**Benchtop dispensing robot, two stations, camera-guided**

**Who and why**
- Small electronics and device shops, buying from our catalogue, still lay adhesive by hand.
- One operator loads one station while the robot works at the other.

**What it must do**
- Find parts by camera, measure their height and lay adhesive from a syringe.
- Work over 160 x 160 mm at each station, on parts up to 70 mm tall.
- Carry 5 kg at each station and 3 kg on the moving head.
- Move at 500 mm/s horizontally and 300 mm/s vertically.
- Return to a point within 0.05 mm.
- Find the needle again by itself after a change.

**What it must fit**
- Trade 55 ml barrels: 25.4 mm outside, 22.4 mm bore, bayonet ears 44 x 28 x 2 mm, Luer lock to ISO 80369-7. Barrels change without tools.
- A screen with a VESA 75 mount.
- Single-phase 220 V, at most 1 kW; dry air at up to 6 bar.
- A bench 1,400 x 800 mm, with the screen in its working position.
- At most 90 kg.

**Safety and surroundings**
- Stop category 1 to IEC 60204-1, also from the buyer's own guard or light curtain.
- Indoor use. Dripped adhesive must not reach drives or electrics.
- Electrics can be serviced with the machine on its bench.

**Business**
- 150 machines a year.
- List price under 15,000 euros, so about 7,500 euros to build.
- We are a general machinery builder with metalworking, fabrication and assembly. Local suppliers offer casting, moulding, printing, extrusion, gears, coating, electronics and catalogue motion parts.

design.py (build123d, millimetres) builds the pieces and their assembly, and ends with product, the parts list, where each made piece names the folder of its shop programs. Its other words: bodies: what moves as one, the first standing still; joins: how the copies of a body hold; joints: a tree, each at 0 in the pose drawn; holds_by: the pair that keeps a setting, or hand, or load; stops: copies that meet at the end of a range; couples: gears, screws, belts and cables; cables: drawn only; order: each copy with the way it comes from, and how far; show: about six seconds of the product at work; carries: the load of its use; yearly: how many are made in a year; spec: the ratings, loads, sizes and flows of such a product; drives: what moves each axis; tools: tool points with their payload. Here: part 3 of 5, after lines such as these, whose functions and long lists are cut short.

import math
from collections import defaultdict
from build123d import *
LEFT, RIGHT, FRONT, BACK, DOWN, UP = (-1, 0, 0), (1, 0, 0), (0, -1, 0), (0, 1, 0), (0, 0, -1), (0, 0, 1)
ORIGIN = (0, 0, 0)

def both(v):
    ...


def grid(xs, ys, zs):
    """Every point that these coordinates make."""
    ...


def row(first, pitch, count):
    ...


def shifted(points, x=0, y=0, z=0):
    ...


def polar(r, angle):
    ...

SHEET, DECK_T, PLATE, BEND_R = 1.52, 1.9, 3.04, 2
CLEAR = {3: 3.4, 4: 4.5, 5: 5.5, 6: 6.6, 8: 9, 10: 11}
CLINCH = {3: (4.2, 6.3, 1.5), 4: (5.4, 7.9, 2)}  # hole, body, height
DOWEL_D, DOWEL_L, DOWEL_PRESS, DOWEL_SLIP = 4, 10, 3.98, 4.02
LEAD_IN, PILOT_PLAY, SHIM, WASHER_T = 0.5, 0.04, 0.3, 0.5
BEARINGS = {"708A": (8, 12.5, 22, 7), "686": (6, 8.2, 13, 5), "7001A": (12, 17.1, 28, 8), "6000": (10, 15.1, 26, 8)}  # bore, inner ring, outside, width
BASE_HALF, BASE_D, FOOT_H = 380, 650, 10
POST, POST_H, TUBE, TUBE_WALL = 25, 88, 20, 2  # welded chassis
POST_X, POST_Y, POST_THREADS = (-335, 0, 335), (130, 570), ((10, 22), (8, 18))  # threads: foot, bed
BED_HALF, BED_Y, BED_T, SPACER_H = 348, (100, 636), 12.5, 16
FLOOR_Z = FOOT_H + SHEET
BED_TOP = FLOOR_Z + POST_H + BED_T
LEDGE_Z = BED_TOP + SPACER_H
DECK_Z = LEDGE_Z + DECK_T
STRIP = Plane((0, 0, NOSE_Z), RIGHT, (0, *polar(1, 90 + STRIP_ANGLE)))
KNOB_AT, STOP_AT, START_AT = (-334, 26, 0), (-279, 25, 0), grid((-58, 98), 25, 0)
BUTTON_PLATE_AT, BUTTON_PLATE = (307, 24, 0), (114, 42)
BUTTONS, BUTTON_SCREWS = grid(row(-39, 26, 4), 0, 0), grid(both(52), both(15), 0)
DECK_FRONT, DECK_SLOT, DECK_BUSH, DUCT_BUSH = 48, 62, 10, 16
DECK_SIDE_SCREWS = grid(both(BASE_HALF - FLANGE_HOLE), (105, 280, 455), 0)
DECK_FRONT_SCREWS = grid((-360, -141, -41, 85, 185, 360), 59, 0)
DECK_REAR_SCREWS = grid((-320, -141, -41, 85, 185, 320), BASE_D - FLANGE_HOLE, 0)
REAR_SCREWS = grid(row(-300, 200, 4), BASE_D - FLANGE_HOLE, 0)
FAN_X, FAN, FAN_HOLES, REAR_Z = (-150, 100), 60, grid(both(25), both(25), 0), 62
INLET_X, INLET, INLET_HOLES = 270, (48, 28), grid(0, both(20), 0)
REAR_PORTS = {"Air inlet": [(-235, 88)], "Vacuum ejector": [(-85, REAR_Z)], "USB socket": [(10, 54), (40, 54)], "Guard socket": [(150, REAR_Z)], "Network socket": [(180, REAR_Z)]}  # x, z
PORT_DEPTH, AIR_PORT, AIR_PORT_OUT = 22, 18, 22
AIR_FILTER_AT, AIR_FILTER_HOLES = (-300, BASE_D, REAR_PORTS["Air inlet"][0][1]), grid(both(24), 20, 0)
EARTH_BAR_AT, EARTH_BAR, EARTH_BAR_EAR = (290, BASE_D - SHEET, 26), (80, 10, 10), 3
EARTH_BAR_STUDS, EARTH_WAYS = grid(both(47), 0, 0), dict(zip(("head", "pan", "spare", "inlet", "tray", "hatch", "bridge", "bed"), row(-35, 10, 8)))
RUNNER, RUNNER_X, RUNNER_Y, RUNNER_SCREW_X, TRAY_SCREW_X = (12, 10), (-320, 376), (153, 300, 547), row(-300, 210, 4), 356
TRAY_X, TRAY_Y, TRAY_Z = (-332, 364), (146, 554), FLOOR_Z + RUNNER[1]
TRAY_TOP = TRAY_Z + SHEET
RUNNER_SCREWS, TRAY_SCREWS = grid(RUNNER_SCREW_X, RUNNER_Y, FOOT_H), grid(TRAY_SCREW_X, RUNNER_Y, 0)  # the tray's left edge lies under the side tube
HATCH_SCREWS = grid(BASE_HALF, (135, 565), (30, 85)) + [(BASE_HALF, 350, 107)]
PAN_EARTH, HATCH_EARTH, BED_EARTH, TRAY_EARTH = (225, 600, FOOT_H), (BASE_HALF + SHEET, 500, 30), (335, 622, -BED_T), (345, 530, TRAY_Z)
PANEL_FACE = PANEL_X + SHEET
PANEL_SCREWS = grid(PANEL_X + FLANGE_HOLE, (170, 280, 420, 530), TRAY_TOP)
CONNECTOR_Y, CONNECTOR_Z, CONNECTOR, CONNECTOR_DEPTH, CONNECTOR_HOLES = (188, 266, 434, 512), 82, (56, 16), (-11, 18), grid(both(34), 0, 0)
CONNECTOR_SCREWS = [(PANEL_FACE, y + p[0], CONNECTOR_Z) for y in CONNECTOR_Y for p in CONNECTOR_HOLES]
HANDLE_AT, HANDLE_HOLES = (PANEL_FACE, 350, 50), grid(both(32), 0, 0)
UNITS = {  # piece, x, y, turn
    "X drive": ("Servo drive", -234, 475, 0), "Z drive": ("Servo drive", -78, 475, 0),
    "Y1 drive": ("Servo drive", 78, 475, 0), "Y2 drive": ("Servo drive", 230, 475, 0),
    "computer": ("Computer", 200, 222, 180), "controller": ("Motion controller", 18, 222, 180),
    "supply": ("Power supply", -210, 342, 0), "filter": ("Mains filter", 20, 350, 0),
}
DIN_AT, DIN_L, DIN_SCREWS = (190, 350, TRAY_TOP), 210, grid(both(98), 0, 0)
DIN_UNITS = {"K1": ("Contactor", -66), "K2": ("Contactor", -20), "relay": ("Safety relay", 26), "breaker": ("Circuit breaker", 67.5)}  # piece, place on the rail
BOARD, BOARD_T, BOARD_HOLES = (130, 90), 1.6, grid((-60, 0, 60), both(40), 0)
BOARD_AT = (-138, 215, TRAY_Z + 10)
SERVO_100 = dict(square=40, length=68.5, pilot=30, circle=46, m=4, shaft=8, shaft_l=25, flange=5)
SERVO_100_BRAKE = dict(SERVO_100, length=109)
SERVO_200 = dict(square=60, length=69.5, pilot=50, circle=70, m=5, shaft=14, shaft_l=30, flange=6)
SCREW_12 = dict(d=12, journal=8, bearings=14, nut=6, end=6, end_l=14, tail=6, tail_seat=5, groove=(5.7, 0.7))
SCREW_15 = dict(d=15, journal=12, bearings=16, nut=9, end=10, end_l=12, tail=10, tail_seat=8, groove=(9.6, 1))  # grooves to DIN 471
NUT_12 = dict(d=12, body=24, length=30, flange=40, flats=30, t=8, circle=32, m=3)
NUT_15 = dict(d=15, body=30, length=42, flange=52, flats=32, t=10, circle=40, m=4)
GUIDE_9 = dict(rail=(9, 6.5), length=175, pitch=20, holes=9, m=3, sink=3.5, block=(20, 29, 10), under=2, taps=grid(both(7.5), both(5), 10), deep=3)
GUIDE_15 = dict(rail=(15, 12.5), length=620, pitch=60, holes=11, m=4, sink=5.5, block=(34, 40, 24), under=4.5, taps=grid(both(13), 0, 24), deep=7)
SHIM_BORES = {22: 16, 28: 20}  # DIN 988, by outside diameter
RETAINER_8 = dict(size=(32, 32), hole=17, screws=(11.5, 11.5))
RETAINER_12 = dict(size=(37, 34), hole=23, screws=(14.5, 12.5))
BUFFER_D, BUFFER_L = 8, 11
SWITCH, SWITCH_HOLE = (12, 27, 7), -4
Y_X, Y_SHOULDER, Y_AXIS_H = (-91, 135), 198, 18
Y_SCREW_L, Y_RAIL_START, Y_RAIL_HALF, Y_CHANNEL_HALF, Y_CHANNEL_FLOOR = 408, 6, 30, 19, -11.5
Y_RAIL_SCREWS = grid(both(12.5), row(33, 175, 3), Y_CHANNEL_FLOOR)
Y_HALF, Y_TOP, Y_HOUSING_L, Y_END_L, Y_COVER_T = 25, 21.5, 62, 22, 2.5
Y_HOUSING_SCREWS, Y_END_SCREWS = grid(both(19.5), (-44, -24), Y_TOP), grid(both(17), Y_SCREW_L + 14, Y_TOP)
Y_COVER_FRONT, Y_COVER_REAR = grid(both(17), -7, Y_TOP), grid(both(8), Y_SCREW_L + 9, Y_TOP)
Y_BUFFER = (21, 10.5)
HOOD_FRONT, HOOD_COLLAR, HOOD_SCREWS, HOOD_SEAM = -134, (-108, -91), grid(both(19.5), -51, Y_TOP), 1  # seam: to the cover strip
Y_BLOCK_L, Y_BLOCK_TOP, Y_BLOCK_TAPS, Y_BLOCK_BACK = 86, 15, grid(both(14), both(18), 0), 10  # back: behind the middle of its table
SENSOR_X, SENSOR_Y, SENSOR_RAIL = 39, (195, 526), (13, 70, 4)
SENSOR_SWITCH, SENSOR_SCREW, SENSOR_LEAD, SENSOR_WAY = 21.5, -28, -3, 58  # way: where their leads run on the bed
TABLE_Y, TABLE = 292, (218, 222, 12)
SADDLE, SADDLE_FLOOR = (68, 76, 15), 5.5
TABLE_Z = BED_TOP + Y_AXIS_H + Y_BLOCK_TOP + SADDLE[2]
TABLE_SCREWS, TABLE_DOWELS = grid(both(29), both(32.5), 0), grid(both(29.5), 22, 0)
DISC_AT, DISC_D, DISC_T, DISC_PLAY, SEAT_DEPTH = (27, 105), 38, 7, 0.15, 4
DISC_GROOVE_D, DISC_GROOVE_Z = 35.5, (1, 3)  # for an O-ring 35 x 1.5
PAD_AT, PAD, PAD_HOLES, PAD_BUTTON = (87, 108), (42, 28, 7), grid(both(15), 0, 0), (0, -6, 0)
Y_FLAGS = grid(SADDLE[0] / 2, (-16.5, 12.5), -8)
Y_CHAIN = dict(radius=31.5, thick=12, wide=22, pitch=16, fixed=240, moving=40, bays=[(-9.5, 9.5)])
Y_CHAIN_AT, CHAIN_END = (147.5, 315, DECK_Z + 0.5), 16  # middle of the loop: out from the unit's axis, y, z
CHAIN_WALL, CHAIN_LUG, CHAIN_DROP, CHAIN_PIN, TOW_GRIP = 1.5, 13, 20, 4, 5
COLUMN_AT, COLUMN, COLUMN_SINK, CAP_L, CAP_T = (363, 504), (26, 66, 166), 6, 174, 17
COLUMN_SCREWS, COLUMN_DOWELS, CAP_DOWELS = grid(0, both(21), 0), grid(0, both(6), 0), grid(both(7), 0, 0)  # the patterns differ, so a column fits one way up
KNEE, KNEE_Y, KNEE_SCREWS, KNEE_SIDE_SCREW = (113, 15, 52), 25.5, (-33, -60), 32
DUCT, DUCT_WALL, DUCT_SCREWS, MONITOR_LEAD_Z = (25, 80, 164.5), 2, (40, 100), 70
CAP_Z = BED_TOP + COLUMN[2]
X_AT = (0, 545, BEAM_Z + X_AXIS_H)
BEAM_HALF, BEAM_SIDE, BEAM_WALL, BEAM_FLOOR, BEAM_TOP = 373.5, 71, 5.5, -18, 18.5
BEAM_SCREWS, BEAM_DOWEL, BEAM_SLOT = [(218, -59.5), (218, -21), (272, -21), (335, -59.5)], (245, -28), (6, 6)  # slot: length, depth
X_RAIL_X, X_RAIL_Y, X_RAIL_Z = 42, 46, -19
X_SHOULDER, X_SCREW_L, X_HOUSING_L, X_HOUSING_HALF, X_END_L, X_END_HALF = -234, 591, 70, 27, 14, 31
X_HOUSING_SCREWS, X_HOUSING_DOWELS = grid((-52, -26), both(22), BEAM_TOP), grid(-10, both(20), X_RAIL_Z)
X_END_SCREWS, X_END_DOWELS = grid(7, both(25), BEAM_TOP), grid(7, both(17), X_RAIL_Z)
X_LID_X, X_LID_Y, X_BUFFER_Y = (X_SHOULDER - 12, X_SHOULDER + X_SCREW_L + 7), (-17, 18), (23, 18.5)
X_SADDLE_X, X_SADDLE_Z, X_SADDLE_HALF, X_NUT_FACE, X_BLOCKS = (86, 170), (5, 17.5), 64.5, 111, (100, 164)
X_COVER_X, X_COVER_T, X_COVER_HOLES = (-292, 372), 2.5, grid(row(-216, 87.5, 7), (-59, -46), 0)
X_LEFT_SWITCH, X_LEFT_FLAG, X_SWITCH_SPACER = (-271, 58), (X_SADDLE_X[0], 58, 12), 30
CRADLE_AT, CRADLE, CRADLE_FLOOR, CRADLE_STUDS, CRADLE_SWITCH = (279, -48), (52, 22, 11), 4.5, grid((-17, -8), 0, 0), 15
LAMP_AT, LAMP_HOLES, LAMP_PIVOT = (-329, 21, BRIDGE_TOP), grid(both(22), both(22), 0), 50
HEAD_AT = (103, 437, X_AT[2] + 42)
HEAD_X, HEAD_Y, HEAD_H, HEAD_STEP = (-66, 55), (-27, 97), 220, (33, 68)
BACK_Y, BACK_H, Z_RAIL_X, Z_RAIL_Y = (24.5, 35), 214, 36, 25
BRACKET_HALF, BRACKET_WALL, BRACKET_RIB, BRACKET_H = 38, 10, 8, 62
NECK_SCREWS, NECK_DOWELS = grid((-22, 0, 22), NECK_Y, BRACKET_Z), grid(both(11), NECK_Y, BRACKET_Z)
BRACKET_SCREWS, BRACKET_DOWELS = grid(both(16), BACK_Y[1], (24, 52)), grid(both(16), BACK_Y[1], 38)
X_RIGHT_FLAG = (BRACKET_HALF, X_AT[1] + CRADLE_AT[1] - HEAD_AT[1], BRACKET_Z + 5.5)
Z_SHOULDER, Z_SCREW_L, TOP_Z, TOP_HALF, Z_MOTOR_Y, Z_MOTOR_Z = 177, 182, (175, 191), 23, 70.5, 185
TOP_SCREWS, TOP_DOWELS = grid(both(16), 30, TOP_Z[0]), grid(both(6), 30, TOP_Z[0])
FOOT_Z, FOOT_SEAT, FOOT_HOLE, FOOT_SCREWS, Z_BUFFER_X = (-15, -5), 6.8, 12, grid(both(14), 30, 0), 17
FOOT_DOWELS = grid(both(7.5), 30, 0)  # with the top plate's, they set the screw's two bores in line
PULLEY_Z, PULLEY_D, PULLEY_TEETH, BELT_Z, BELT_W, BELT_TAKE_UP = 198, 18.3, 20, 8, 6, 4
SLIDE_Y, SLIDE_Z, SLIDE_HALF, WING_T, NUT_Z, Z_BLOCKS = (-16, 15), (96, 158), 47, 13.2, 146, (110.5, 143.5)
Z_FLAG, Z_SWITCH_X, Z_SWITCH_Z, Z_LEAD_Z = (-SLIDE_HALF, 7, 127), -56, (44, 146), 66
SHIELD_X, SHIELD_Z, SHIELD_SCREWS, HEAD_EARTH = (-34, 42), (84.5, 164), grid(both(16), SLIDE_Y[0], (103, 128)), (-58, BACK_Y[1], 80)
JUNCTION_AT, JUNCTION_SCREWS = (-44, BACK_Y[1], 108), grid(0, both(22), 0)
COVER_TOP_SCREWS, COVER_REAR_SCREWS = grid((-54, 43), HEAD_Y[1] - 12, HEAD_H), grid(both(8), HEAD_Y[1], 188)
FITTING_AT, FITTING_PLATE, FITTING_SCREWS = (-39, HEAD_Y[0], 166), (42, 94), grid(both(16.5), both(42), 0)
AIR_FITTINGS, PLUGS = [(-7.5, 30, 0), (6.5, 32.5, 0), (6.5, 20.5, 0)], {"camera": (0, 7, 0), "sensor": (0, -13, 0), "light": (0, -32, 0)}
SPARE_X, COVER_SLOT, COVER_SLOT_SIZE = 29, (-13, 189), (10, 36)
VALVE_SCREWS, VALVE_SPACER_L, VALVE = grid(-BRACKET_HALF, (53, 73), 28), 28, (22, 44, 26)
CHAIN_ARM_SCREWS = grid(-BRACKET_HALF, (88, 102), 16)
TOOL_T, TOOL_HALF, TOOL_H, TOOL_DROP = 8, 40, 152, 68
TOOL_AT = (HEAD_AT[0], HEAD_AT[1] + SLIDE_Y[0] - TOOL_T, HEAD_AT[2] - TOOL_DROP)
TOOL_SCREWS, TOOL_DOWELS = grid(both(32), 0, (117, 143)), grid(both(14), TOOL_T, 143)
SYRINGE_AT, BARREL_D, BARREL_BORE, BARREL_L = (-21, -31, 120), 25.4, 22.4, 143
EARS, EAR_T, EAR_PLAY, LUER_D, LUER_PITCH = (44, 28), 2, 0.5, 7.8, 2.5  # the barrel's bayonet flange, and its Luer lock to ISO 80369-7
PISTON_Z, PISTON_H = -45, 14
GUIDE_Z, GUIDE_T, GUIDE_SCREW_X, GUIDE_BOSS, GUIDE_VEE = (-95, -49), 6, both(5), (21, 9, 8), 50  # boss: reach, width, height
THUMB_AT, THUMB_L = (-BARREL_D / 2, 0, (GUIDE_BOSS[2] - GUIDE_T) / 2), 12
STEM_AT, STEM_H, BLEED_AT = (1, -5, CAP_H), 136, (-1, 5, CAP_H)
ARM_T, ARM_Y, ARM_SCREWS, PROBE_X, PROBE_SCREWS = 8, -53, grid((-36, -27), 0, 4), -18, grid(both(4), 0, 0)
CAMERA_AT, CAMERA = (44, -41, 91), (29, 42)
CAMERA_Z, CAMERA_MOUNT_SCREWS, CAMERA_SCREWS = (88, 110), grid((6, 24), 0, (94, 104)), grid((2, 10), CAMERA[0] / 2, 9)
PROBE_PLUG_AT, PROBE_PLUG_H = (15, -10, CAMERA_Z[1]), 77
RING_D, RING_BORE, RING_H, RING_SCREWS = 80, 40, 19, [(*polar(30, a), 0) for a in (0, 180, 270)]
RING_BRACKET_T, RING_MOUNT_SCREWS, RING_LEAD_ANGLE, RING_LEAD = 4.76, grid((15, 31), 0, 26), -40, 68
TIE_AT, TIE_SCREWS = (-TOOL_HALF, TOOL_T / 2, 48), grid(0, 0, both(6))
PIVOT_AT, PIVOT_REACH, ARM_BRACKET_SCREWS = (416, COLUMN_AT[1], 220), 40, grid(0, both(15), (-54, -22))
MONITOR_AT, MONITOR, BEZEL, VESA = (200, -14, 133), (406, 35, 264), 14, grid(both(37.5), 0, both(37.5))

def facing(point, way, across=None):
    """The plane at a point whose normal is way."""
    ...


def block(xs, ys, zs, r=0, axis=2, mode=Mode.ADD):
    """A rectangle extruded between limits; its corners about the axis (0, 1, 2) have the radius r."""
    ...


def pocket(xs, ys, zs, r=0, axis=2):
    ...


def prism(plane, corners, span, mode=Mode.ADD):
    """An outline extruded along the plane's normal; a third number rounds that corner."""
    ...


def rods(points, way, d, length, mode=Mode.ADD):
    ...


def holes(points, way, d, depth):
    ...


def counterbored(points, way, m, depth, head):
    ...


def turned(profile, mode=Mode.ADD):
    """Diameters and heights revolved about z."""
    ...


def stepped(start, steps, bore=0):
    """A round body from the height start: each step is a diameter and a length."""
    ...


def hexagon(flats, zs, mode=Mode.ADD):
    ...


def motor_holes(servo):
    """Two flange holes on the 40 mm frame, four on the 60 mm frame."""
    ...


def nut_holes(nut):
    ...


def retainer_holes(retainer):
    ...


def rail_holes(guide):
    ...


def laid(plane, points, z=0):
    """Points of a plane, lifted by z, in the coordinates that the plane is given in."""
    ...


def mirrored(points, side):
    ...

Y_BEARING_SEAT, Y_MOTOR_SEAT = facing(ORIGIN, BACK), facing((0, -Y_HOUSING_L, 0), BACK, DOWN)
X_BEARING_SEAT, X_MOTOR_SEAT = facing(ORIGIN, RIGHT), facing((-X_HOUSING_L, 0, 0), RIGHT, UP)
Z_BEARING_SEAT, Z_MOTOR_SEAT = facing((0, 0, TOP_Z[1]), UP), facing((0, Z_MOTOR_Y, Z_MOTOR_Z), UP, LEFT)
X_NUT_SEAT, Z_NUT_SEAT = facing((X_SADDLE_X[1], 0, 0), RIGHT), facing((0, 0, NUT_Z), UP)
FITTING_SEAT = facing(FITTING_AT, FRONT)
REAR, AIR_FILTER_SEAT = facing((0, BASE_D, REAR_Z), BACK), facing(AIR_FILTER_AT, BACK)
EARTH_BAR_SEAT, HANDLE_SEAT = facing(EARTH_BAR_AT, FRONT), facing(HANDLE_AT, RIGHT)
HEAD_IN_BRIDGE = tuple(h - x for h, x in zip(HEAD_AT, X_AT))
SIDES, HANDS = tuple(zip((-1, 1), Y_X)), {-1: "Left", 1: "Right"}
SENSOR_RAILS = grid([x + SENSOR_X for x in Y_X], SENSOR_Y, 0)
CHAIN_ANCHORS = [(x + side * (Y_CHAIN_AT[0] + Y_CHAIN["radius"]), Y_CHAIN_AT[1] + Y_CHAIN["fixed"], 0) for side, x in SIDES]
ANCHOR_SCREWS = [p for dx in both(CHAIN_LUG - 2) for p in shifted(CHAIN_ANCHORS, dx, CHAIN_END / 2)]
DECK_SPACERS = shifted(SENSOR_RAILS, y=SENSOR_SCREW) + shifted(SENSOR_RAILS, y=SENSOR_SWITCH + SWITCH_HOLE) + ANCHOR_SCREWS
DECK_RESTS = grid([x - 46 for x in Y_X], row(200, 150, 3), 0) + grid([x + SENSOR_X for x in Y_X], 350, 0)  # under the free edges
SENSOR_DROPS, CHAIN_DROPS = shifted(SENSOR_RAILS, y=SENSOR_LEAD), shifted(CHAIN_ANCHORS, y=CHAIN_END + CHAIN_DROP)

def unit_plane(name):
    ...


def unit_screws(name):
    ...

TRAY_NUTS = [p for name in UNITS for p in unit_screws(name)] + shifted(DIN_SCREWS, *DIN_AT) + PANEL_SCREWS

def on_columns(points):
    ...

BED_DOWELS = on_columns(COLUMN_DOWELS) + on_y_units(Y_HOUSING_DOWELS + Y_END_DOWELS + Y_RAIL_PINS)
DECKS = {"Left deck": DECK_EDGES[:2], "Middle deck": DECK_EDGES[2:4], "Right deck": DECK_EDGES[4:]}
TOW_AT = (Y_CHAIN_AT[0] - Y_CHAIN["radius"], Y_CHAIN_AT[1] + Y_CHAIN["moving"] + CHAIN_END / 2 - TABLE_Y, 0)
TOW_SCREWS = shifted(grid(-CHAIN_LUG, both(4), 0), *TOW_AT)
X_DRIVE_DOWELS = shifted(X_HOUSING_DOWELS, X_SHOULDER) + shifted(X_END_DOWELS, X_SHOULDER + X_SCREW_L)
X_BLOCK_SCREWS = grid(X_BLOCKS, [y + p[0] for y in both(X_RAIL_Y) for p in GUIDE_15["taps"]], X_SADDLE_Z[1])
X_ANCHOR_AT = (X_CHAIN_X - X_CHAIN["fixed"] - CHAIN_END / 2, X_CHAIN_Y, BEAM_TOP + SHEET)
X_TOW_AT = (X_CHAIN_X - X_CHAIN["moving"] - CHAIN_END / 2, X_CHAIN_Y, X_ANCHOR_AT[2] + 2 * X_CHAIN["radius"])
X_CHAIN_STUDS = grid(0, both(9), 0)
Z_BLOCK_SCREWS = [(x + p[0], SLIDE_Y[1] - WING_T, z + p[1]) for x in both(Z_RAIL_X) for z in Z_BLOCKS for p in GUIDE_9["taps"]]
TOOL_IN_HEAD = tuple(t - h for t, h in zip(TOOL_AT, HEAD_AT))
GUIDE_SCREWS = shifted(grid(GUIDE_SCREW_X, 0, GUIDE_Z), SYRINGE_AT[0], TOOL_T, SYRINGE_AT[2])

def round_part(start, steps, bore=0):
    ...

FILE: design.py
def make_lamp_foot():
    with BuildPart() as foot:
        block(both(29), both(29), (0, 10), 4)
        block(both(13.5), (-17, -3), (10, LAMP_PIVOT))
        rods([(0, -3, LAMP_PIVOT)], FRONT, 37, 14)
        counterbored(shifted(LAMP_HOLES, z=10), DOWN, 4, 10, 3)
    return foot.part


def make_lamp_body():
    with BuildPart() as body:
        rods([(0, -3, 0)], BACK, 37, 17)
        turned([(0, 19), (18, 19), (18, 46), (30, 46), (38, 52), (55, 100), (0, 100)])
        block(both(8), (-2, 8), (15, 20))
    return body.part


def make_lamp_dome():
    with BuildPart() as dome:
        turned([(52, 0), (41, 68), (36, 72), (0, 72), (0, 70), (35, 70), (38, 67), (49, 0)])
    return dome.part


def make_lamp_core():
    with BuildPart() as core:
        turned([(0, 0), (42, 0), (31, 63), (27, 66), (0, 66)])
    return core.part


def make_arm_bracket():
    x = -PIVOT_REACH
    with BuildPart() as bracket:
        block((x, x + 8), both(22), (-62, 40), 3, 0)
        for z in (-44, -8):
            rods([(0, 0, z)], UP, 44, 8)
            block((x + 8, 0), both(16), (z, z + 8))
        stepped(-36, [(18, 74.1), (26, 2)])
        holes(shifted(ARM_BRACKET_SCREWS, x), RIGHT, CLEAR[6], 8)
    return bracket.part


def make_monitor_arm():
    x, y, z = MONITOR_AT
    with BuildPart() as arm:
        rods([ORIGIN], UP, 46, 38)
        prism(Plane.XZ, [(15, 6), (x + 14, 6, 30), (x + 14, z + 20), (x - 14, z + 20), (x - 14, 34, 10), (15, 34)], both(y + 4))
        block((x - 45, x + 45), (y, y + 4), (z - 45, z + 45), 6, 1)
        holes([ORIGIN], UP, 18.06, 38)
        holes(shifted(VESA, *MONITOR_AT), BACK, CLEAR[4], 4)  # VESA 75
    return arm.part


def make_monitor():
    w, d, h = MONITOR
    with BuildPart() as monitor:
        block(both(w / 2), (-d, 14 - d), both(h / 2), 3, 1)
        block(both(w / 2 - 60), (14 - d, 0), both(h / 2 - 45), 15, 1)
        pocket(both(w / 2 - BEZEL), (-d, 4 - d), both(h / 2 - BEZEL))
        holes(VESA, FRONT, 4, 8)
    return monitor.part


def make_screen():
    w, d, h = MONITOR
    with BuildPart() as screen:
        block(both(w / 2 - BEZEL), (1.5 - d, 4 - d), both(h / 2 - BEZEL))
    return screen.part


# ======== Bought tools

NEEDLE_TIP, LUER_THREAD = BARREL_L + 24.5, (-BARREL_L - 11, -BARREL_L - 6)


def make_syringe():
    end = -BARREL_L
    with BuildPart() as barrel:
        with BuildSketch():
            SlotOverall(*EARS, rotation=90)
        extrude(amount=EAR_T)
        holes([ORIGIN], UP, BARREL_BORE, EAR_T)
        turned([(BARREL_BORE, 0), (BARREL_D, 0), (BARREL_D, end), (10.5, end - 5), (10.5, end - 11), (LUER_D, end - 11), (LUER_D, end - 5.5),
                (4.45, end - 5.5), (4, end - 13), (2, end - 13), (2, end - 5), (BARREL_BORE, end + 1)])  # threaded collar round a 6% taper
    return barrel.part


def make_piston():
    """Its two lips wipe the bore, and keep the air out of the adhesive."""
    lip, waist = BARREL_BORE + 0.04, BARREL_BORE - 1
    with BuildPart() as piston:
        turned([(0, -6), (waist, -1), (lip, -1), (lip, 0.5), (waist, 1), (waist, PISTON_H - 2), (lip, PISTON_H - 1.5), (lip, PISTON_H), (waist - 2, PISTON_H), (waist - 2, 0), (0, -4.5)])
    return piston.part


def make_needle():
    end = LUER_THREAD[1]
    with BuildPart() as needle:
        turned([(4.42, end), (LUER_D, end), (LUER_D, end - 5), (6.5, end - 5), (5.5, end - 9), (1.6, end - 12), (1.3, -NEEDLE_TIP), (0.8, -NEEDLE_TIP), (0.8, end - 10), (3.94, end - 8)])
    return needle.part


def make_thumb_screw():
    """z = 0 is its tip."""
    with BuildPart() as screw:
        stepped(0, [(3, 1), (4, THUMB_L - 1), (12, 3.5)])
        holes([(*polar(6.2, a), THUMB_L) for a in row(0, 20, 18)], UP, 1.2, 3.5)
    return screw.part


def make_height_sensor():
    with BuildPart() as sensor:
        block(both(8), (-14, 0), (-18, 54), 2)
        holes([(0, -7, -18)], UP, 7, 1)
        holes(grid(0, -14, (14, 30, 46)), BACK, 3, 1)
        counterbored(shifted(PROBE_SCREWS, y=-14), BACK, 3, 14, 3.5)
    return sensor.part


def make_camera():
    w, h = CAMERA
    with BuildPart() as camera:
        block(both(w / 2), both(w / 2), (0, h), 2)
        rods([(-5, 0, h)], UP, 11, 11)
        holes([ORIGIN], UP, 25.4, 4.5)  # C-mount
        holes(CAMERA_SCREWS, FRONT, 3, 5)
    return camera.part


def make_lens():
    with BuildPart() as lens:
        stepped(-57, [(30, 20), (28.5, 2), (30, 20), (25, 6), (28, 9), (25.4, 4)])
        holes([(0, 0, -57)], UP, 24, 3)
        rods(grid(0, -14, (-24, -42)), FRONT, 3.5, 4)  # focus and iris locks
    return lens.part


def make_ring_light():
    with BuildPart() as light:
        rods([(*polar(RING_D / 2 - 2, RING_LEAD_ANGLE), -8)], (*polar(1, RING_LEAD_ANGLE), 0), 4, RING_LEAD + 2 - RING_D / 2)
        turned([(RING_BORE, 0), (RING_D, 0), (RING_D, -RING_H), (RING_D - 6, -RING_H), (RING_BORE, -9)])
        holes(RING_SCREWS, DOWN, 3, 6)
    return light.part


def make_air_stem():
    return round_part(-10, [(8, 10), (11, 5), (8, 60), (11, 35), (12.5, 4), (12, 24), (9, STEM_H - 128)], 4)


def make_bleed_valve():
    return round_part(-5, [(5, 5), (9, 6), (6, 5), (9, 7)])


def make_sensor_connector():
    """Its sleeve lines the hole in the camera bracket."""
    sleeve = CAMERA_Z[1] - CAMERA_Z[0] - 8
    return round_part(-8 - sleeve, [(4.8, sleeve), (6, 8), (9, 12), (11, 38), (12, 3), (11, 18), (7, PROBE_PLUG_H - 71)])


def make_o_ring(groove):
    with BuildPart() as ring:
        Torus(groove / 2 + 0.75, 0.75)
    return ring.part


# ======== Small fittings

def make_air_fitting():
    return round_part(-8, [(8, 8), (10.5, 3), (8, 8), (9, 2)], 2.5)


def make_small_plug():
    return round_part(-8, [(8, 8), (12, 3), (9, 22), (7, 15)])


def make_large_plug():
    return round_part(-8, [(16, 8), (20, 3), (15, 27), (11, 10)])


def make_start_button():
    return round_part(-26, [(14, 12), (16, 14), (18, 0.8), (14, 0.4)])


def make_air_inlet():
    with BuildPart() as elbow:
        stepped(-PORT_DEPTH, [(14, 10), (16, 12), (20, 4), (14, AIR_PORT_OUT + 3)])
        rods([(0, 0, AIR_PORT_OUT)], LEFT, 12, AIR_PORT)
    return elbow.part


def make_rear_port(d, length):
    """A socket, or the ejector with its knob, for a 16 mm hole."""
    return round_part(-PORT_DEPTH, [(14, 10), (16, 12), (20, 3), (d, length)])


def make_foot():
    return round_part(-20, [(10, 20), (40, FOOT_H)])


def make_standoff(h):  # its flush head, which clinches into the sheet, is left out
    return round_part(0, [(CLINCH[3][0], h)], 3)


def make_stud(m, length):  # its flush head, which clinches into the sheet, is left out
    return round_part(0, [(m, length)])


def make_toothed_washer():
    return round_part(0, [(8, WASHER_T)], 4.3)


def make_washer():
    return round_part(0, [(9, 0.8)], 4.3)


def make_shim(d):
    return round_part(0, [(d, SHIM)], SHIM_BORES[d])


def make_cable_bush(hole, t):
    return round_part(-t, [(hole + 0.4, t), (hole + 3, 1.2)], 0.7 * hole)


def make_cable_gland():
    with BuildPart() as gland:
        stepped(-8, [(DUCT_BUSH, 8), (17, 13)])
        for zs in ((0, 3), (5, 12)):
            hexagon(19, zs)
        holes([(0, 0, -8)], UP, 11.2, 21)
    return gland.part


def make_slot_grommet():
    with BuildPart() as grommet:
        for over, zs in ((0.2, (-SHEET, 0)), (1, (0, 1))):
            block(both(COVER_SLOT_SIZE[0] / 2 + over), both(COVER_SLOT_SIZE[1] / 2 + over), zs, 5)
    return grommet.part


def make_buffer():
    return round_part(-5, [(3, 5), (BUFFER_D, BUFFER_L)])


# ======== Where each copy goes, in the order of assembly; on the axes, nuts and screws without a locking patch go in with medium threadlocker

places, bodies, joins = defaultdict(list), defaultdict(list, frame=[]), []


def at(point, way=UP, across=None):
    return facing(point, way, across).location


def against(way):
    return tuple(-v for v in way)

class Bench:
    """A sub-assembly: its origin in the machine, the body that carries it, and its steps."""

    def __init__(self, name, origin=ORIGIN, body="frame"):
        self.name, self.origin, self.body, self.steps = name, origin, body, []

    def copy(self, piece, place=Location(), body=None):
        places[piece].append(Pos(*self.origin) * place)
        name = f"{piece}-{len(places[piece])}"
        bodies[body or self.body].append(name)
        return name

    def step(self, names, way, travel):
        self.steps.append({"put": names, "from": [round(v, 6) for v in way], "travel": travel})
        return names

    def put(self, piece, place=Location(), way=UP, travel=60, body=None):
        return self.step([self.copy(piece, place, body)], way, travel)[0]

    def several(self, piece, points, way, travel=20, join=None):
        names = self.step([self.copy(piece, at(p, way)) for p in points], way, travel)
        joins.extend([name, *join] for name in names if join)
        return names

    def screws(self, size, points, way, lift=0):
        """Screws whose heads bear lift beyond the points, on the side that way points to."""
        kind, thread = size.split()
        return self.several(f"{kind} screw {thread}", [Vector(p) + Vector(way) * lift for p in points], way, int(thread.split("x")[1]) + 12)

    def clinch(self, m, points, way, sheet):
        self.several(f"Clinch nut M{m}", points, way, 4, (sheet, "press"))

    def studs(self, piece, points, way, sheet):
        """Flush studs or standoffs, pressed in from the face that they point away from."""
        names = self.step([self.copy(piece, at(p, way)) for p in points], against(way), 15)
        joins.extend([name, sheet, "press"] for name in names)

    def earth_nuts(self, points, way, lift):
        for piece, more in (("Toothed washer", 0), ("Earth nut", WASHER_T)):
            self.several(piece, [Vector(p) + Vector(way) * (lift + more) for p in points], way)

    def earth_stud(self, point, way, sheet):
        self.studs("Earth stud", [point], way, sheet)
        self.earth_nuts([point], way, SHEET)

    def earth_screw(self, point, way):
        self.several("Toothed washer", [point], way)
        self.screws("Button M4x8", [point], way, WASHER_T)

    def chain_studs(self, point, sheet):
        self.studs("Chain stud", shifted(shifted(X_CHAIN_STUDS, *point), z=-SHEET), UP, sheet)

    def dowels(self, points, way, host):
        self.several("Dowel", [Vector(p) - Vector(way) * DOWEL_L / 2 for p in points], way, 12, (host, "press"))

    def bearing(self, number, place, way, shaft_body, travel=50):
        return self.step([self.copy(f"Bearing {number} inner ring", place, shaft_body), self.copy(f"Bearing {number} outer ring", place)], way, travel)[0]

    def floating_bearing(self, number, tail, way, shaft_body):
        """It slides onto a screw's tail, and a circlip keeps it there."""
        bore, *_, width = BEARINGS[number]
        self.bearing(number, at(Vector(tail) + Vector(way), way), way, shaft_body)
        self.put(f"Circlip {bore}", at(Vector(tail) + Vector(way) * (1 + width), way), way, 8, shaft_body)

    def motor(self, name, sizes, seat, shaft_body, screw):
        way = against(seat.z_dir)
        _, rotor = self.step([self.copy(f"{name} stator", seat.location), self.copy(f"{name} rotor", seat.location, shaft_body)], way, 35)
        self.screws(screw, laid(seat, motor_holes(sizes)), way, sizes["flange"])
        return rotor

    def panel(self, piece, plane, points, nut, t=SHEET):
        self.several(piece, laid(plane, points), plane.z_dir, 60)
        self.several(f"Panel nut {nut}", laid(plane, points, -t), -plane.z_dir, 48)

    def mount(self, other, way=UP, travel=150):
        self.steps.append({"group": other.name, "steps": other.steps})
        self.step([f"@{other.name}"], way, travel)


def build_chassis():
    b = Bench("chassis", (0, 0, FLOOR_Z))
    posts = b.several("Chassis post", grid(POST_X, POST_Y, 0), UP, 100)
    for k, (x, y, z) in enumerate(grid(both(POST_X[2] / 2), POST_Y, TUBE / 2 + 4)):
        tube = b.put("Cross tube", Pos(x, y, z), travel=100)
        joins.extend([tube, post, "weld"] for post in (posts[k], posts[k + 2]))  # TIG fillets
    tube = b.put("Side tube", at((POST_X[0], sum(POST_Y) / 2, TRAY_TOP + 0.7 - FLOOR_Z + TUBE / 2), UP, BACK), travel=100)
    joins.extend([tube, post, "weld"] for post in posts[:2])
    return b


def build_shell():
    b = Bench("shell")
    pan, front = b.put("Base pan"), b.put("Front panel", way=(0, -1, 0.1), travel=100)
    joins.append([front, pan, "weld"])  # TIG corner seams, ground flush
    b.clinch(3, shifted(DECK_SIDE_SCREWS, z=LEDGE_Z - SHEET), DOWN, pan)
    b.clinch(3, shifted(DECK_FRONT_SCREWS, z=LEDGE_Z - SHEET), DOWN, front)
    b.clinch(3, laid(STRIP, shifted(BUTTON_SCREWS, *BUTTON_PLATE_AT), -SHEET), -STRIP.z_dir, front)
    b.clinch(3, shifted(HATCH_SCREWS, -SHEET), LEFT, pan)
    b.step([b.copy("Tray runner", Pos(p)) for p in grid(0, RUNNER_Y, FLOOR_Z)], BACK, BASE_D - RUNNER_Y[0] + 10)
    b.screws("Button M3x8", RUNNER_SCREWS, DOWN)
    b.earth_stud(PAN_EARTH, UP, pan)
    plate = facing(laid(STRIP, [BUTTON_PLATE_AT])[0], STRIP.z_dir)
    b.put("Button plate", plate.location, plate.z_dir)
    b.screws("Button M3x6", laid(plate, BUTTON_SCREWS), plate.z_dir, SHEET)
    b.panel("Push button", plate.offset(SHEET), BUTTONS, "M16")
    b.panel("Start button", STRIP, START_AT, "M16")
    b.panel("Stop button", STRIP, [STOP_AT], "M22")
    b.panel("Air regulator", STRIP, [KNOB_AT], "M22")
    return b


def build_rear():
    b = Bench("rear")
    panel = b.put("Rear panel")
    b.clinch(3, shifted(DECK_REAR_SCREWS, z=LEDGE_Z - SHEET), DOWN, panel)
    b.clinch(3, shifted(REAR_SCREWS, z=FLOOR_Z + SHEET), UP, panel)
    b.clinch(3, laid(REAR, shifted(INLET_HOLES, INLET_X), -SHEET), FRONT, panel)
    b.clinch(4, laid(AIR_FILTER_SEAT, AIR_FILTER_HOLES, -SHEET), FRONT, panel)
    b.studs("Earth stud", laid(EARTH_BAR_SEAT, EARTH_BAR_STUDS, -SHEET), FRONT, panel)
    b.put("Earth bar", EARTH_BAR_SEAT.location, FRONT)
    b.earth_nuts(laid(EARTH_BAR_SEAT, EARTH_BAR_STUDS), FRONT, EARTH_BAR_EAR)
    b.several("Mains inlet", laid(REAR, [(INLET_X, 0, 0)]), BACK, 40)
    b.screws("Button M3x8", laid(REAR, shifted(INLET_HOLES, INLET_X)), BACK, 3)
    b.several("Fan", laid(REAR, grid(FAN_X, 0, -SHEET)), FRONT, 40)
    b.several("Fan filter", laid(REAR, grid(FAN_X, 0, 0)), BACK)
    b.screws("Button M4x12", [p for x in FAN_X for p in laid(REAR, shifted(FAN_HOLES, x))], BACK, 4)
    for piece, ports in REAR_PORTS.items():
        b.panel(piece, REAR, [(x, REAR_Z - z, 0) for x, z in ports], "M16")
    b.put("Air filter", AIR_FILTER_SEAT.location, BACK)
    b.screws("Button M4x8", laid(AIR_FILTER_SEAT, AIR_FILTER_HOLES), BACK, 2)
    return b


def build_electrics(b):
    t = Bench("tray")
    tray = t.put("Electrical tray", Pos(0, 0, TRAY_Z))
    t.clinch(4, shifted(TRAY_NUTS, z=-SHEET), DOWN, tray)
    t.studs("Board standoff", shifted(BOARD_HOLES, *BOARD_AT[:2], TRAY_Z), UP, tray)
    t.earth_stud(TRAY_EARTH, UP, tray)
    p = Bench("plug panel")
    p.clinch(3, shifted(CONNECTOR_SCREWS, -SHEET), LEFT, p.put("Plug panel"))
    t.mount(p, travel=20)
    t.screws("Button M4x6", PANEL_SCREWS, UP, SHEET)
    t.put("Tray handle", HANDLE_SEAT.location, RIGHT)
    t.screws("Button M4x8", laid(HANDLE_SEAT, HANDLE_HOLES), LEFT, SHEET)
    t.several("Tray connector", grid(PANEL_FACE, CONNECTOR_Y, CONNECTOR_Z), RIGHT)
    t.screws("Button M3x6", CONNECTOR_SCREWS, RIGHT, 2)
    rail = t.put("Mounting rail", Pos(DIN_AT))
    for piece, x in list(DIN_UNITS.values())[::-1]:
        joins.append([t.put(piece, Pos(DIN_AT) * Pos(x, 0, 0), LEFT, DIN_L), rail, "clamp"])
    t.screws("Button M4x6", shifted(DIN_SCREWS, *DIN_AT), UP, 1)
    for name, (piece, *_) in UNITS.items():
        t.put(piece, unit_plane(name).location)
    t.screws("Button M4x6", [p for name in UNITS for p in unit_screws(name)], UP, 2)
    t.put("Terminal board", Pos(BOARD_AT))
    t.screws("Button M3x6", shifted(BOARD_HOLES, *BOARD_AT), UP, BOARD_T)
    b.mount(t, RIGHT, 720)
    b.screws("Button M3x6", shifted(TRAY_SCREWS, z=TRAY_TOP), UP)


def fit_hatch(b):
    """It goes on last, when all leads are plugged in."""
    b.origin, b.body = ORIGIN, "frame"
    h = Bench("hatch")
    h.earth_stud(HATCH_EARTH, LEFT, h.put("Service hatch"))
    b.mount(h, RIGHT, 30)
    b.screws("Button M3x6", HATCH_SCREWS, RIGHT, SHEET)


def build_bed():
    b = Bench("bed", (0, 0, BED_TOP))
    bed = b.put("Bed")
    b.dowels(BED_DOWELS, UP, bed)
    for name, point in zip(("Left column", "Right column"), on_columns([ORIGIN])):
        b.put(name, Pos(point))
    b.screws("Cap M8x25", on_columns(COLUMN_SCREWS), DOWN, BED_T - COLUMN_SINK)
    b.several("Deck spacer", DECK_SPACERS + DECK_RESTS, UP)
    b.earth_screw(BED_EARTH, DOWN)
    return b


def fixed_end(b, number, sizes, shoulder, out, body, nut, way):
    """A matched angular-contact pair, back to back. The lock nut (M8: 2.5 N m, M12: 6 N m) clamps its inner rings solid, which gives the preload ground into them.
    A shim makes the outer rings stand proud, so that the retainer clamps them."""
    *_, d, width = BEARINGS[number]

    def along(distance):
        return at(Vector(shoulder) + Vector(out) * distance, out)

    if way != out:
        b.put(f"Circlip {d}", along(sizes["bearings"] + SHIM), way, 25)
        b.put(f"Shim {d}", along(sizes["bearings"]), way, 50)
    for distance in (0, width)[::1 if way == out else -1]:
        b.bearing(number, along(distance), way, body)
    if way == out:
        b.put(f"Shim {d}", along(sizes["bearings"]), way, 50)
    return nut, along(sizes["bearings"]), out, 60, body


def build_y_unit(n, x):
    b, shaft = Bench(f"Y{n} unit", (x, Y_SHOULDER, BED_TOP + Y_AXIS_H)), f"Y{n} screw"
    _, _, screw = b.step([b.copy("Y rail"), b.copy("Y block", Pos(0, TABLE_Y + Y_BLOCK_BACK - Y_SHOULDER, 0), f"table {n}"), b.copy("Y ball screw", at(ORIGIN, FRONT), shaft)], UP, 60)
    h = Bench(f"Y{n} housing", b.origin)
    h.put("Y motor housing")
    nut = fixed_end(h, "708A", SCREW_12, ORIGIN, FRONT, shaft, "Lock nut M8", BACK)
    h.put("Bearing retainer", Y_BEARING_SEAT.location, BACK)
    h.screws("Button M3x8", laid(Y_BEARING_SEAT, retainer_holes(RETAINER_8)), BACK, PLATE)
    h.several("Buffer", [(Y_BUFFER[0], 0, Y_BUFFER[1])], BACK)
    b.mount(h, FRONT, 60)
    b.put(*nut)
    coupling = b.put("Y coupling", at((0, 14 - Y_HOUSING_L, 0), BACK), FRONT, 50, shaft)
    joins.extend([coupling, end, "clamp"] for end in (screw, b.motor("Y motor", SERVO_100, Y_MOTOR_SEAT, shaft, "Cap M4x10")))
    b.floating_bearing("686", (0, Y_SCREW_L, 0), BACK, shaft)
    b.put("Y end block", Pos(0, Y_SCREW_L, 0), BACK)
    b.several("Buffer", [(Y_BUFFER[0], Y_SCREW_L, Y_BUFFER[1])], FRONT)
    return b


def fit_y_unit(b, n, x):
    b.mount(build_y_unit(n, x))
    b.origin = (x, Y_SHOULDER, BED_TOP + Y_AXIS_H)
    b.screws("Button M5x12", Y_RAIL_SCREWS, UP, -3)
    b.screws("Cap M4x40", Y_HOUSING_SCREWS + Y_END_SCREWS, UP, -8)
    b.put("Y motor hood")
    b.screws("Button M3x8", HOOD_SCREWS, UP, Y_COVER_T)


def fit_deck(b):
    b.origin = (0, 0, DECK_Z)
    for name, (left, right) in DECKS.items():
        d = Bench(name.lower(), (0, 0, LEDGE_Z))
        d.several("Deck cable bush", [p for p in SENSOR_DROPS + CHAIN_DROPS if left < p[0] < right], DOWN, join=(d.put(name), "press"))
        b.mount(d, travel=170)
    b.screws("Button M3x6", DECK_SIDE_SCREWS + DECK_FRONT_SCREWS + DECK_REAR_SCREWS, UP)
    b.several("Sensor rail", SENSOR_RAILS, UP)
    b.screws("Button M3x12", shifted(SENSOR_RAILS, y=SENSOR_SCREW), UP, SENSOR_RAIL[2])
    for point in shifted(SENSOR_RAILS, 0, SENSOR_SWITCH, SENSOR_RAIL[2]):
        fit_switch(b, facing(point, UP), "Cap M3x16")
    b.origin = ORIGIN
    for n, ((side, x), (anchor_x, anchor_y, _)) in enumerate(zip(SIDES, CHAIN_ANCHORS), 1):
        loop = at((x + side * Y_CHAIN_AT[0], Y_CHAIN_AT[1], Y_CHAIN_AT[2] + Y_CHAIN["wide"] / 2), (0, 0, side), (side, 0, 0))
        b.step([b.copy("Chain anchor", Pos(anchor_x, anchor_y + CHAIN_END / 2, Y_CHAIN_AT[2])), b.copy("Y cable chain", loop),
                b.copy(f"{HANDS[side]} chain tow", Pos(x + side * TOW_AT[0], TABLE_Y + TOW_AT[1], Y_CHAIN_AT[2]), f"table {n}")], UP, 40)
    b.screws("Button M3x10", shifted(ANCHOR_SCREWS, z=DECK_Z), UP, 2.5)


def fit_switch(b, plane, screw="Cap M3x10"):
    b.put("Limit switch", plane.location, plane.z_dir, 20)
    b.screws(screw, laid(plane, [(0, SWITCH_HOLE, SWITCH[2] - 3.2)]), plane.z_dir)


def fit_flag(b, point, way, across, under=False, piece="Switch flag"):
    """The foot points away from the face, or back under the piece."""
    b.put(piece, at(Vector(point) + Vector(way) * SHEET, against(way), across) if under else at(point, way, across), way, 25)
    b.screws("Button M3x6", [point], way, SHEET)


def fit_table(b, n, side, x):
    origin, body = (x, TABLE_Y, TABLE_Z), f"table {n}"
    s = Bench(f"saddle {n}", origin, body)
    s.dowels(TABLE_DOWELS, UP, s.put("Y saddle"))
    for point in Y_FLAGS:
        fit_flag(s, point, RIGHT, BACK)
    b.mount(s, travel=60)
    b.origin, b.body = origin, body
    b.screws("Countersunk M5x12", shifted(Y_BLOCK_TAPS, y=Y_BLOCK_BACK), UP, SADDLE_FLOOR - SADDLE[2])
    b.origin, b.body = (x, Y_SHOULDER, BED_TOP + Y_AXIS_H), "frame"
    b.put("Y cover", Pos(0, 0, Y_TOP))
    b.screws("Button M3x8", Y_COVER_FRONT + Y_COVER_REAR, UP, Y_COVER_T)
    t = Bench(f"table top {n}", origin, body)
    plate = t.put(f"{HANDS[side]} table")
    seat = TABLE[2] - SEAT_DEPTH
    d = Bench(f"disc {n}", shifted([origin], side * DISC_AT[0], DISC_AT[1], seat)[0], body)
    d.put("Calibration disc")
    joins.append([d.put("Disc O ring", Pos(0, 0, sum(DISC_GROOVE_Z) / 2), DOWN, 10), plate, "press"])
    t.mount(d, travel=20)
    t.several("Touch pad", [(side * PAD_AT[0], PAD_AT[1], seat)], UP)
    t.screws("Cap M3x10", shifted(PAD_HOLES, side * PAD_AT[0], PAD_AT[1], seat), UP, PAD[2] - 3.2)
    b.mount(t, travel=60)
    b.origin, b.body = origin, body
    b.screws("Cap M4x16", TABLE_SCREWS, UP, TABLE[2] - 5)
    b.screws("Cap M3x10", mirrored(TOW_SCREWS, side), UP, TOW_GRIP)
    b.body = "frame"


def fit_column_top(b, side, name):
    b.origin = (side * COLUMN_AT[0], COLUMN_AT[1], CAP_Z)
    c = Bench(name.lower(), b.origin)
    cap = c.put(name)
    c.dowels(CAP_DOWELS, DOWN, cap)
    c.dowels([(side * (BEAM_DOWEL[0] - COLUMN_AT[0]), X_AT[1] + BEAM_DOWEL[1] - COLUMN_AT[1], CAP_T)], UP, cap)
    c.put("Knee", at((-side * COLUMN[0] / 2, KNEE_Y, 0), UP, (side, 0, 0)), DOWN)
    c.screws("Cap M5x20", mirrored(grid(KNEE_SCREWS, KNEE_Y, CAP_T), side), UP, -6)
    b.mount(c, travel=70)
    b.screws("Cap M8x25", COLUMN_SCREWS, UP, CAP_T - 8.5)
    b.screws("Cap M5x30", [(0, KNEE_Y, -KNEE_SIDE_SCREW)], (side, 0, 0), COLUMN[0] / 2 - 6)
    b.origin = (side * COLUMN_AT[0], COLUMN_AT[1] + COLUMN[1] / 2, DECK_Z)
    seat = facing((0, 0, DUCT[2] * (side < 0)), (0, 0, side), (side, 0, 0))
    duct = b.put("Cable duct", seat.location, (side, 0, 0))
    port = laid(seat, [(DUCT[0] / 2, DUCT[1] / 2, MONITOR_LEAD_Z)])
    if side < 0:
        b.several("Duct cable bush", port, LEFT, join=(duct, "press"))  # a spare way out
    else:
        b.several("Cable gland", port, RIGHT)
        b.steps.append({"put": [b.copy("Gland nut", at(shifted(port, -DUCT_WALL)[0], LEFT))], "path": [[-8, 0, 0], [0, 0, DUCT[2]]]})
    b.several("Cap screw M4x8", grid(0, DUCT_WALL, DUCT_SCREWS), BACK, DUCT[1] + 10)


def build_x_drive():
    b, shoulder, tail = Bench("X drive", X_AT), (X_SHOULDER, 0, 0), X_SHOULDER + X_SCREW_L
    screw, _ = b.step([b.copy("X ball screw", at(shoulder, LEFT), "X screw"), b.copy("X ball nut", X_NUT_SEAT.location, "head")], UP, 60)
    b.body = "head"
    s = Bench("X saddle", X_AT, "head")
    s.dowels(shifted(NECK_DOWELS, *HEAD_IN_BRIDGE), UP, s.put("X saddle"))
    b.mount(s, LEFT, 460)
    b.screws("Cap M4x20", laid(X_NUT_SEAT, nut_holes(NUT_15)), RIGHT, NUT_15["t"])
    fit_flag(b, X_LEFT_FLAG, LEFT, BACK, piece="Long switch flag")
    b.body = "frame"
    b.floating_bearing("6000", (tail, 0, 0), RIGHT, "X screw")
    b.put("X end block", Pos(tail, 0, 0), RIGHT)
    b.several("Buffer", [(tail, X_BUFFER_Y[1], 0)], LEFT)
    b.origin = shifted([X_AT], X_SHOULDER)[0]
    h = Bench("X housing", b.origin)
    h.put("X motor housing")
    nut = fixed_end(h, "7001A", SCREW_15, ORIGIN, LEFT, "X screw", "Lock nut M12", RIGHT)
    h.put("X bearing retainer", X_BEARING_SEAT.location, RIGHT)
    h.screws("Button M3x8", laid(X_BEARING_SEAT, retainer_holes(RETAINER_12)), RIGHT, PLATE)
    h.several("Buffer", [(0, X_BUFFER_Y[0], 0)], RIGHT)
    b.mount(h, LEFT, 60)
    b.put(*nut)
    coupling = b.put("X coupling", at((12 - X_HOUSING_L, 0, 0), RIGHT), LEFT, 60, "X screw")
    joins.extend([coupling, end, "clamp"] for end in (screw, b.motor("X motor", SERVO_200, X_MOTOR_SEAT, "X screw", "Cap M5x16")))
    return b


def fit_bridge(b):
    b.origin = X_AT
    beam = Bench("X beam", X_AT)
    beam.dowels(X_DRIVE_DOWELS, UP, beam.put("X beam"))
    b.mount(beam, travel=60)
    b.screws("Cap M6x20", [(side * x, y, BEAM_FLOOR) for x, y in BEAM_SCREWS for side in (-1, 1)], UP, -7.5)
    for y in both(X_RAIL_Y):
        b.put("X rail", at((X_RAIL_X, y, X_RAIL_Z), UP, BACK))
        b.screws("Cap M4x16", grid([X_RAIL_X + x for x in rail_holes(GUIDE_15)], y, X_RAIL_Z), UP, GUIDE_15["rail"][1] - GUIDE_15["sink"])
        for x in X_BLOCKS:
            b.put("X guide block", at((x, y, X_RAIL_Z), UP, BACK), RIGHT, 330, "head")
    b.several("Switch spacer", [(X_LEFT_SWITCH[0] + SWITCH_HOLE, X_LEFT_SWITCH[1], BEAM_FLOOR)], UP)
    fit_switch(b, facing((*X_LEFT_SWITCH, BEAM_FLOOR + X_SWITCH_SPACER), UP, FRONT))
    b.mount(build_x_drive())
    b.screws("Cap M4x40", shifted(X_HOUSING_SCREWS, X_SHOULDER) + shifted(X_END_SCREWS, X_SHOULDER + X_SCREW_L), UP, -5)
    b.body = "head"
    b.screws("Cap M4x12", X_BLOCK_SCREWS, UP, -5.5)
    b.body = "frame"
    c = Bench("X cover", X_AT)
    c.studs("Cradle stud", shifted(CRADLE_STUDS, *CRADLE_AT, BEAM_TOP), UP, c.put("X cover", Pos(0, 0, BEAM_TOP)))
    b.mount(c, travel=60)
    b.screws("Button M3x8", grid(X_LID_X, X_LID_Y[0], BEAM_TOP), UP, X_COVER_T)
    t = Bench("chain tray", X_AT)
    t.chain_studs(X_ANCHOR_AT, t.put("X chain tray", Pos(0, 0, BEAM_TOP)))
    b.mount(t, travel=60)
    b.screws("Button M3x6", grid(X_LID_X, X_LID_Y[1], BEAM_TOP), UP, SHEET)
    cradle = (*CRADLE_AT, BEAM_TOP + X_COVER_T)
    b.put("Switch cradle", Pos(cradle))
    b.several("Nut M3", shifted(shifted(CRADLE_STUDS, *cradle), z=CRADLE_FLOOR), UP)
    fit_switch(b, facing(shifted([cradle], CRADLE_SWITCH, 0, CRADLE_FLOOR)[0], UP, FRONT), "Cap M3x8")


def build_z_slide():
    b = Bench("Z slide", HEAD_AT, "tool")
    screw, _ = b.step([b.copy("Z ball screw", Pos(0, 0, Z_SHOULDER), "Z screw"), b.copy("Z ball nut", Z_NUT_SEAT.location)], UP, 60)
    s = Bench("dowelled slide", HEAD_AT, "tool")
    s.dowels(shifted(TOOL_DOWELS, *TOOL_IN_HEAD), FRONT, s.put("Z slide"))
    b.mount(s, DOWN, 170)
    b.screws("Cap M3x16", laid(Z_NUT_SEAT, nut_holes(NUT_12)), UP, NUT_12["t"])
    fit_flag(b, Z_FLAG, LEFT, DOWN)
    b.body = "head"
    b.floating_bearing("686", (0, 0, Z_SHOULDER - Z_SCREW_L), DOWN, "Z screw")
    return b, screw


def build_z_unit():
    b = Bench("Z unit", HEAD_AT, "head")
    plate = b.put("Z back plate")
    b.dowels(TOP_DOWELS, UP, plate)
    b.dowels(FOOT_DOWELS, DOWN, plate)
    middle = GUIDE_9["length"] / 2
    for x in both(Z_RAIL_X):
        b.put("Z rail", at((x, Z_RAIL_Y, middle), FRONT), FRONT)
        b.screws("Cap M3x10", grid(x, Z_RAIL_Y, [middle + z for z in rail_holes(GUIDE_9)]), FRONT, GUIDE_9["rail"][1] - GUIDE_9["sink"])
        for z in Z_BLOCKS:
            b.put("Z guide block", at((x, Z_RAIL_Y, z), FRONT), UP, 140, "tool")
    for z in Z_SWITCH_Z:
        fit_switch(b, facing((Z_SWITCH_X, BACK_Y[0], z), FRONT, LEFT))
    slide, screw = build_z_slide()
    b.mount(slide, FRONT, 60)
    b.body = "tool"
    b.screws("Cap M3x16", Z_BLOCK_SCREWS, FRONT)
    b.put("Z shield", way=FRONT)
    b.screws("Button M3x6", SHIELD_SCREWS, FRONT, SHEET)
    b.body = "head"
    b.put("Z foot block", way=DOWN)
    b.screws("Cap M4x20", FOOT_SCREWS, DOWN, -FOOT_Z[0] - 4.5)
    b.several("Buffer", [(Z_BUFFER_X, 0, FOOT_Z[1])], UP)
    t = Bench("Z top", HEAD_AT, "head")
    t.put("Z top plate")
    t.several("Buffer", [(Z_BUFFER_X, 0, TOP_Z[0])], DOWN)
    rotor = t.motor("Z motor", SERVO_100_BRAKE, Z_MOTOR_SEAT, "Z rotor", "Cap M4x20")
    for piece, lift in (("Washer", 0), ("Nylon insert nut", 0.8)):
        t.several(piece, laid(Z_MOTOR_SEAT, motor_holes(SERVO_100), TOP_Z[1] - Z_MOTOR_Z + lift), UP)
    b.mount(t)
    b.screws("Cap M4x20", TOP_SCREWS, UP, TOP_Z[1] - TOP_Z[0] - 4.5)
    nut = fixed_end(b, "708A", SCREW_12, (0, 0, Z_SHOULDER), UP, "Z screw", "Lock nut M8", UP)
    b.put("Bearing retainer", Z_BEARING_SEAT.offset(SHIM).location)
    b.screws("Button M3x8", laid(Z_BEARING_SEAT, retainer_holes(RETAINER_8)), UP, PLATE + SHIM)
    b.put(*nut)
    joins.append([b.put("Screw pulley", Pos(0, 0, PULLEY_Z), body="Z screw"), screw, "clamp"])
    joins.append([b.put("Motor pulley", Pos(0, Z_MOTOR_Y, PULLEY_Z), body="Z rotor"), rotor, "clamp"])
    b.steps.append({"put": [b.copy("Z belt", Pos(0, Z_MOTOR_Y / 2, PULLEY_Z + BELT_Z))], "in_place": "wound"})  # an endless belt: it goes on together with the motor pulley, while the motor is slid forward
    b.earth_screw(HEAD_EARTH, BACK)
    terminals = facing(JUNCTION_AT, BACK)
    b.put("Head terminals", terminals.location, BACK)
    b.screws("Button M3x8", laid(terminals, JUNCTION_SCREWS), BACK, 3)
    h = Bench("head bracket", HEAD_AT, "head")
    h.dowels(BRACKET_DOWELS, FRONT, h.put("Head bracket"))
    b.mount(h, BACK, 60)
    b.screws("Cap M5x20", BRACKET_SCREWS, BACK, BRACKET_WALL)
    fit_flag(b, X_RIGHT_FLAG, RIGHT, FRONT, under=True)
    a = Bench("chain arm", X_AT, "head")
    a.chain_studs(X_TOW_AT, a.put("Chain arm", Pos(HEAD_IN_BRIDGE)))
    b.mount(a, LEFT, 60)
    b.screws("Button M3x8", CHAIN_ARM_SCREWS, LEFT, SHEET)
    b.put("Valve spacer", Pos(VALVE_SCREWS[0]), LEFT)
    b.put("Solenoid valve", Pos(shifted(VALVE_SCREWS, -VALVE_SPACER_L)[0]), LEFT)
    b.screws("Cap M3x45", VALVE_SCREWS, LEFT, VALVE_SPACER_L + VALVE[0] - 11)
    return b


def build_tools():
    b = Bench("tools", TOOL_AT, "tool")
    b.put("Tool plate")
    b.step([b.copy("Syringe guide", Pos(SYRINGE_AT) * Pos(0, 0, z)) for z in GUIDE_Z], FRONT, 30)
    b.screws("Cap M3x10", GUIDE_SCREWS, BACK, -3.5)
    b.put("Probe arm", way=FRONT)
    b.screws("Button M3x12", ARM_SCREWS, BACK, TOOL_T)
    probe = (PROBE_X, ARM_Y, ARM_T / 2)
    b.put("Height sensor", Pos(probe), FRONT)
    b.screws("Cap M3x16", shifted(PROBE_SCREWS, *probe), FRONT, 10.5)
    b.put("Tie block", Pos(TIE_AT), LEFT)
    b.screws("Button M3x20", shifted(TIE_SCREWS, *TIE_AT), LEFT, 15)
    b.put("Light bracket", way=FRONT)
    b.screws("Button M4x12", RING_MOUNT_SCREWS, FRONT, RING_BRACKET_T)
    b.put("Ring light", Pos(*CAMERA_AT[:2], 0), DOWN)
    b.screws("Button M3x10", shifted(RING_SCREWS, *CAMERA_AT[:2]), UP, RING_BRACKET_T)
    return b

def build_camera():
    b = Bench("camera", TOOL_AT, "tool")
    b.put("Camera bracket")
    b.put("Camera", Pos(CAMERA_AT), FRONT)
    b.screws("Button M3x12", shifted(CAMERA_SCREWS, *CAMERA_AT), BACK, 8)
    b.put("Lens", Pos(CAMERA_AT), DOWN)
    b.put("Sensor connector", Pos(PROBE_PLUG_AT))
    return b


def build_head_covers():
    r = Bench("head rear cover", HEAD_AT, "head")
    r.clinch(3, shifted(COVER_TOP_SCREWS, z=-2 * SHEET), DOWN, r.put("Head rear cover"))
    b = Bench("head cover", HEAD_AT, "head")
    b.clinch(3, laid(FITTING_SEAT, FITTING_SCREWS, -SHEET), BACK, cover := b.put("Head cover"))
    b.several("Slot grommet", [(COVER_SLOT[0], HEAD_Y[0] + SHEET, COVER_SLOT[1])], BACK, join=(cover, "press"))  # shuts the slot in front of the pulley
    f = Bench("fitting plate", HEAD_AT, "head")
    f.put("Fitting plate", FITTING_SEAT.location, FRONT)
    face = FITTING_SEAT.offset(PLATE)
    f.panel("Air fitting", face, AIR_FITTINGS, "M8", PLATE)
    f.panel("Small plug", face, [PLUGS["camera"], PLUGS["light"]], "M8", PLATE)
    f.panel("Large plug", face, [PLUGS["sensor"]], "M16", PLATE)
    b.mount(f, FRONT, 30)
    b.screws("Button M3x8", laid(FITTING_SEAT, FITTING_SCREWS), FRONT, PLATE)
    return r, b
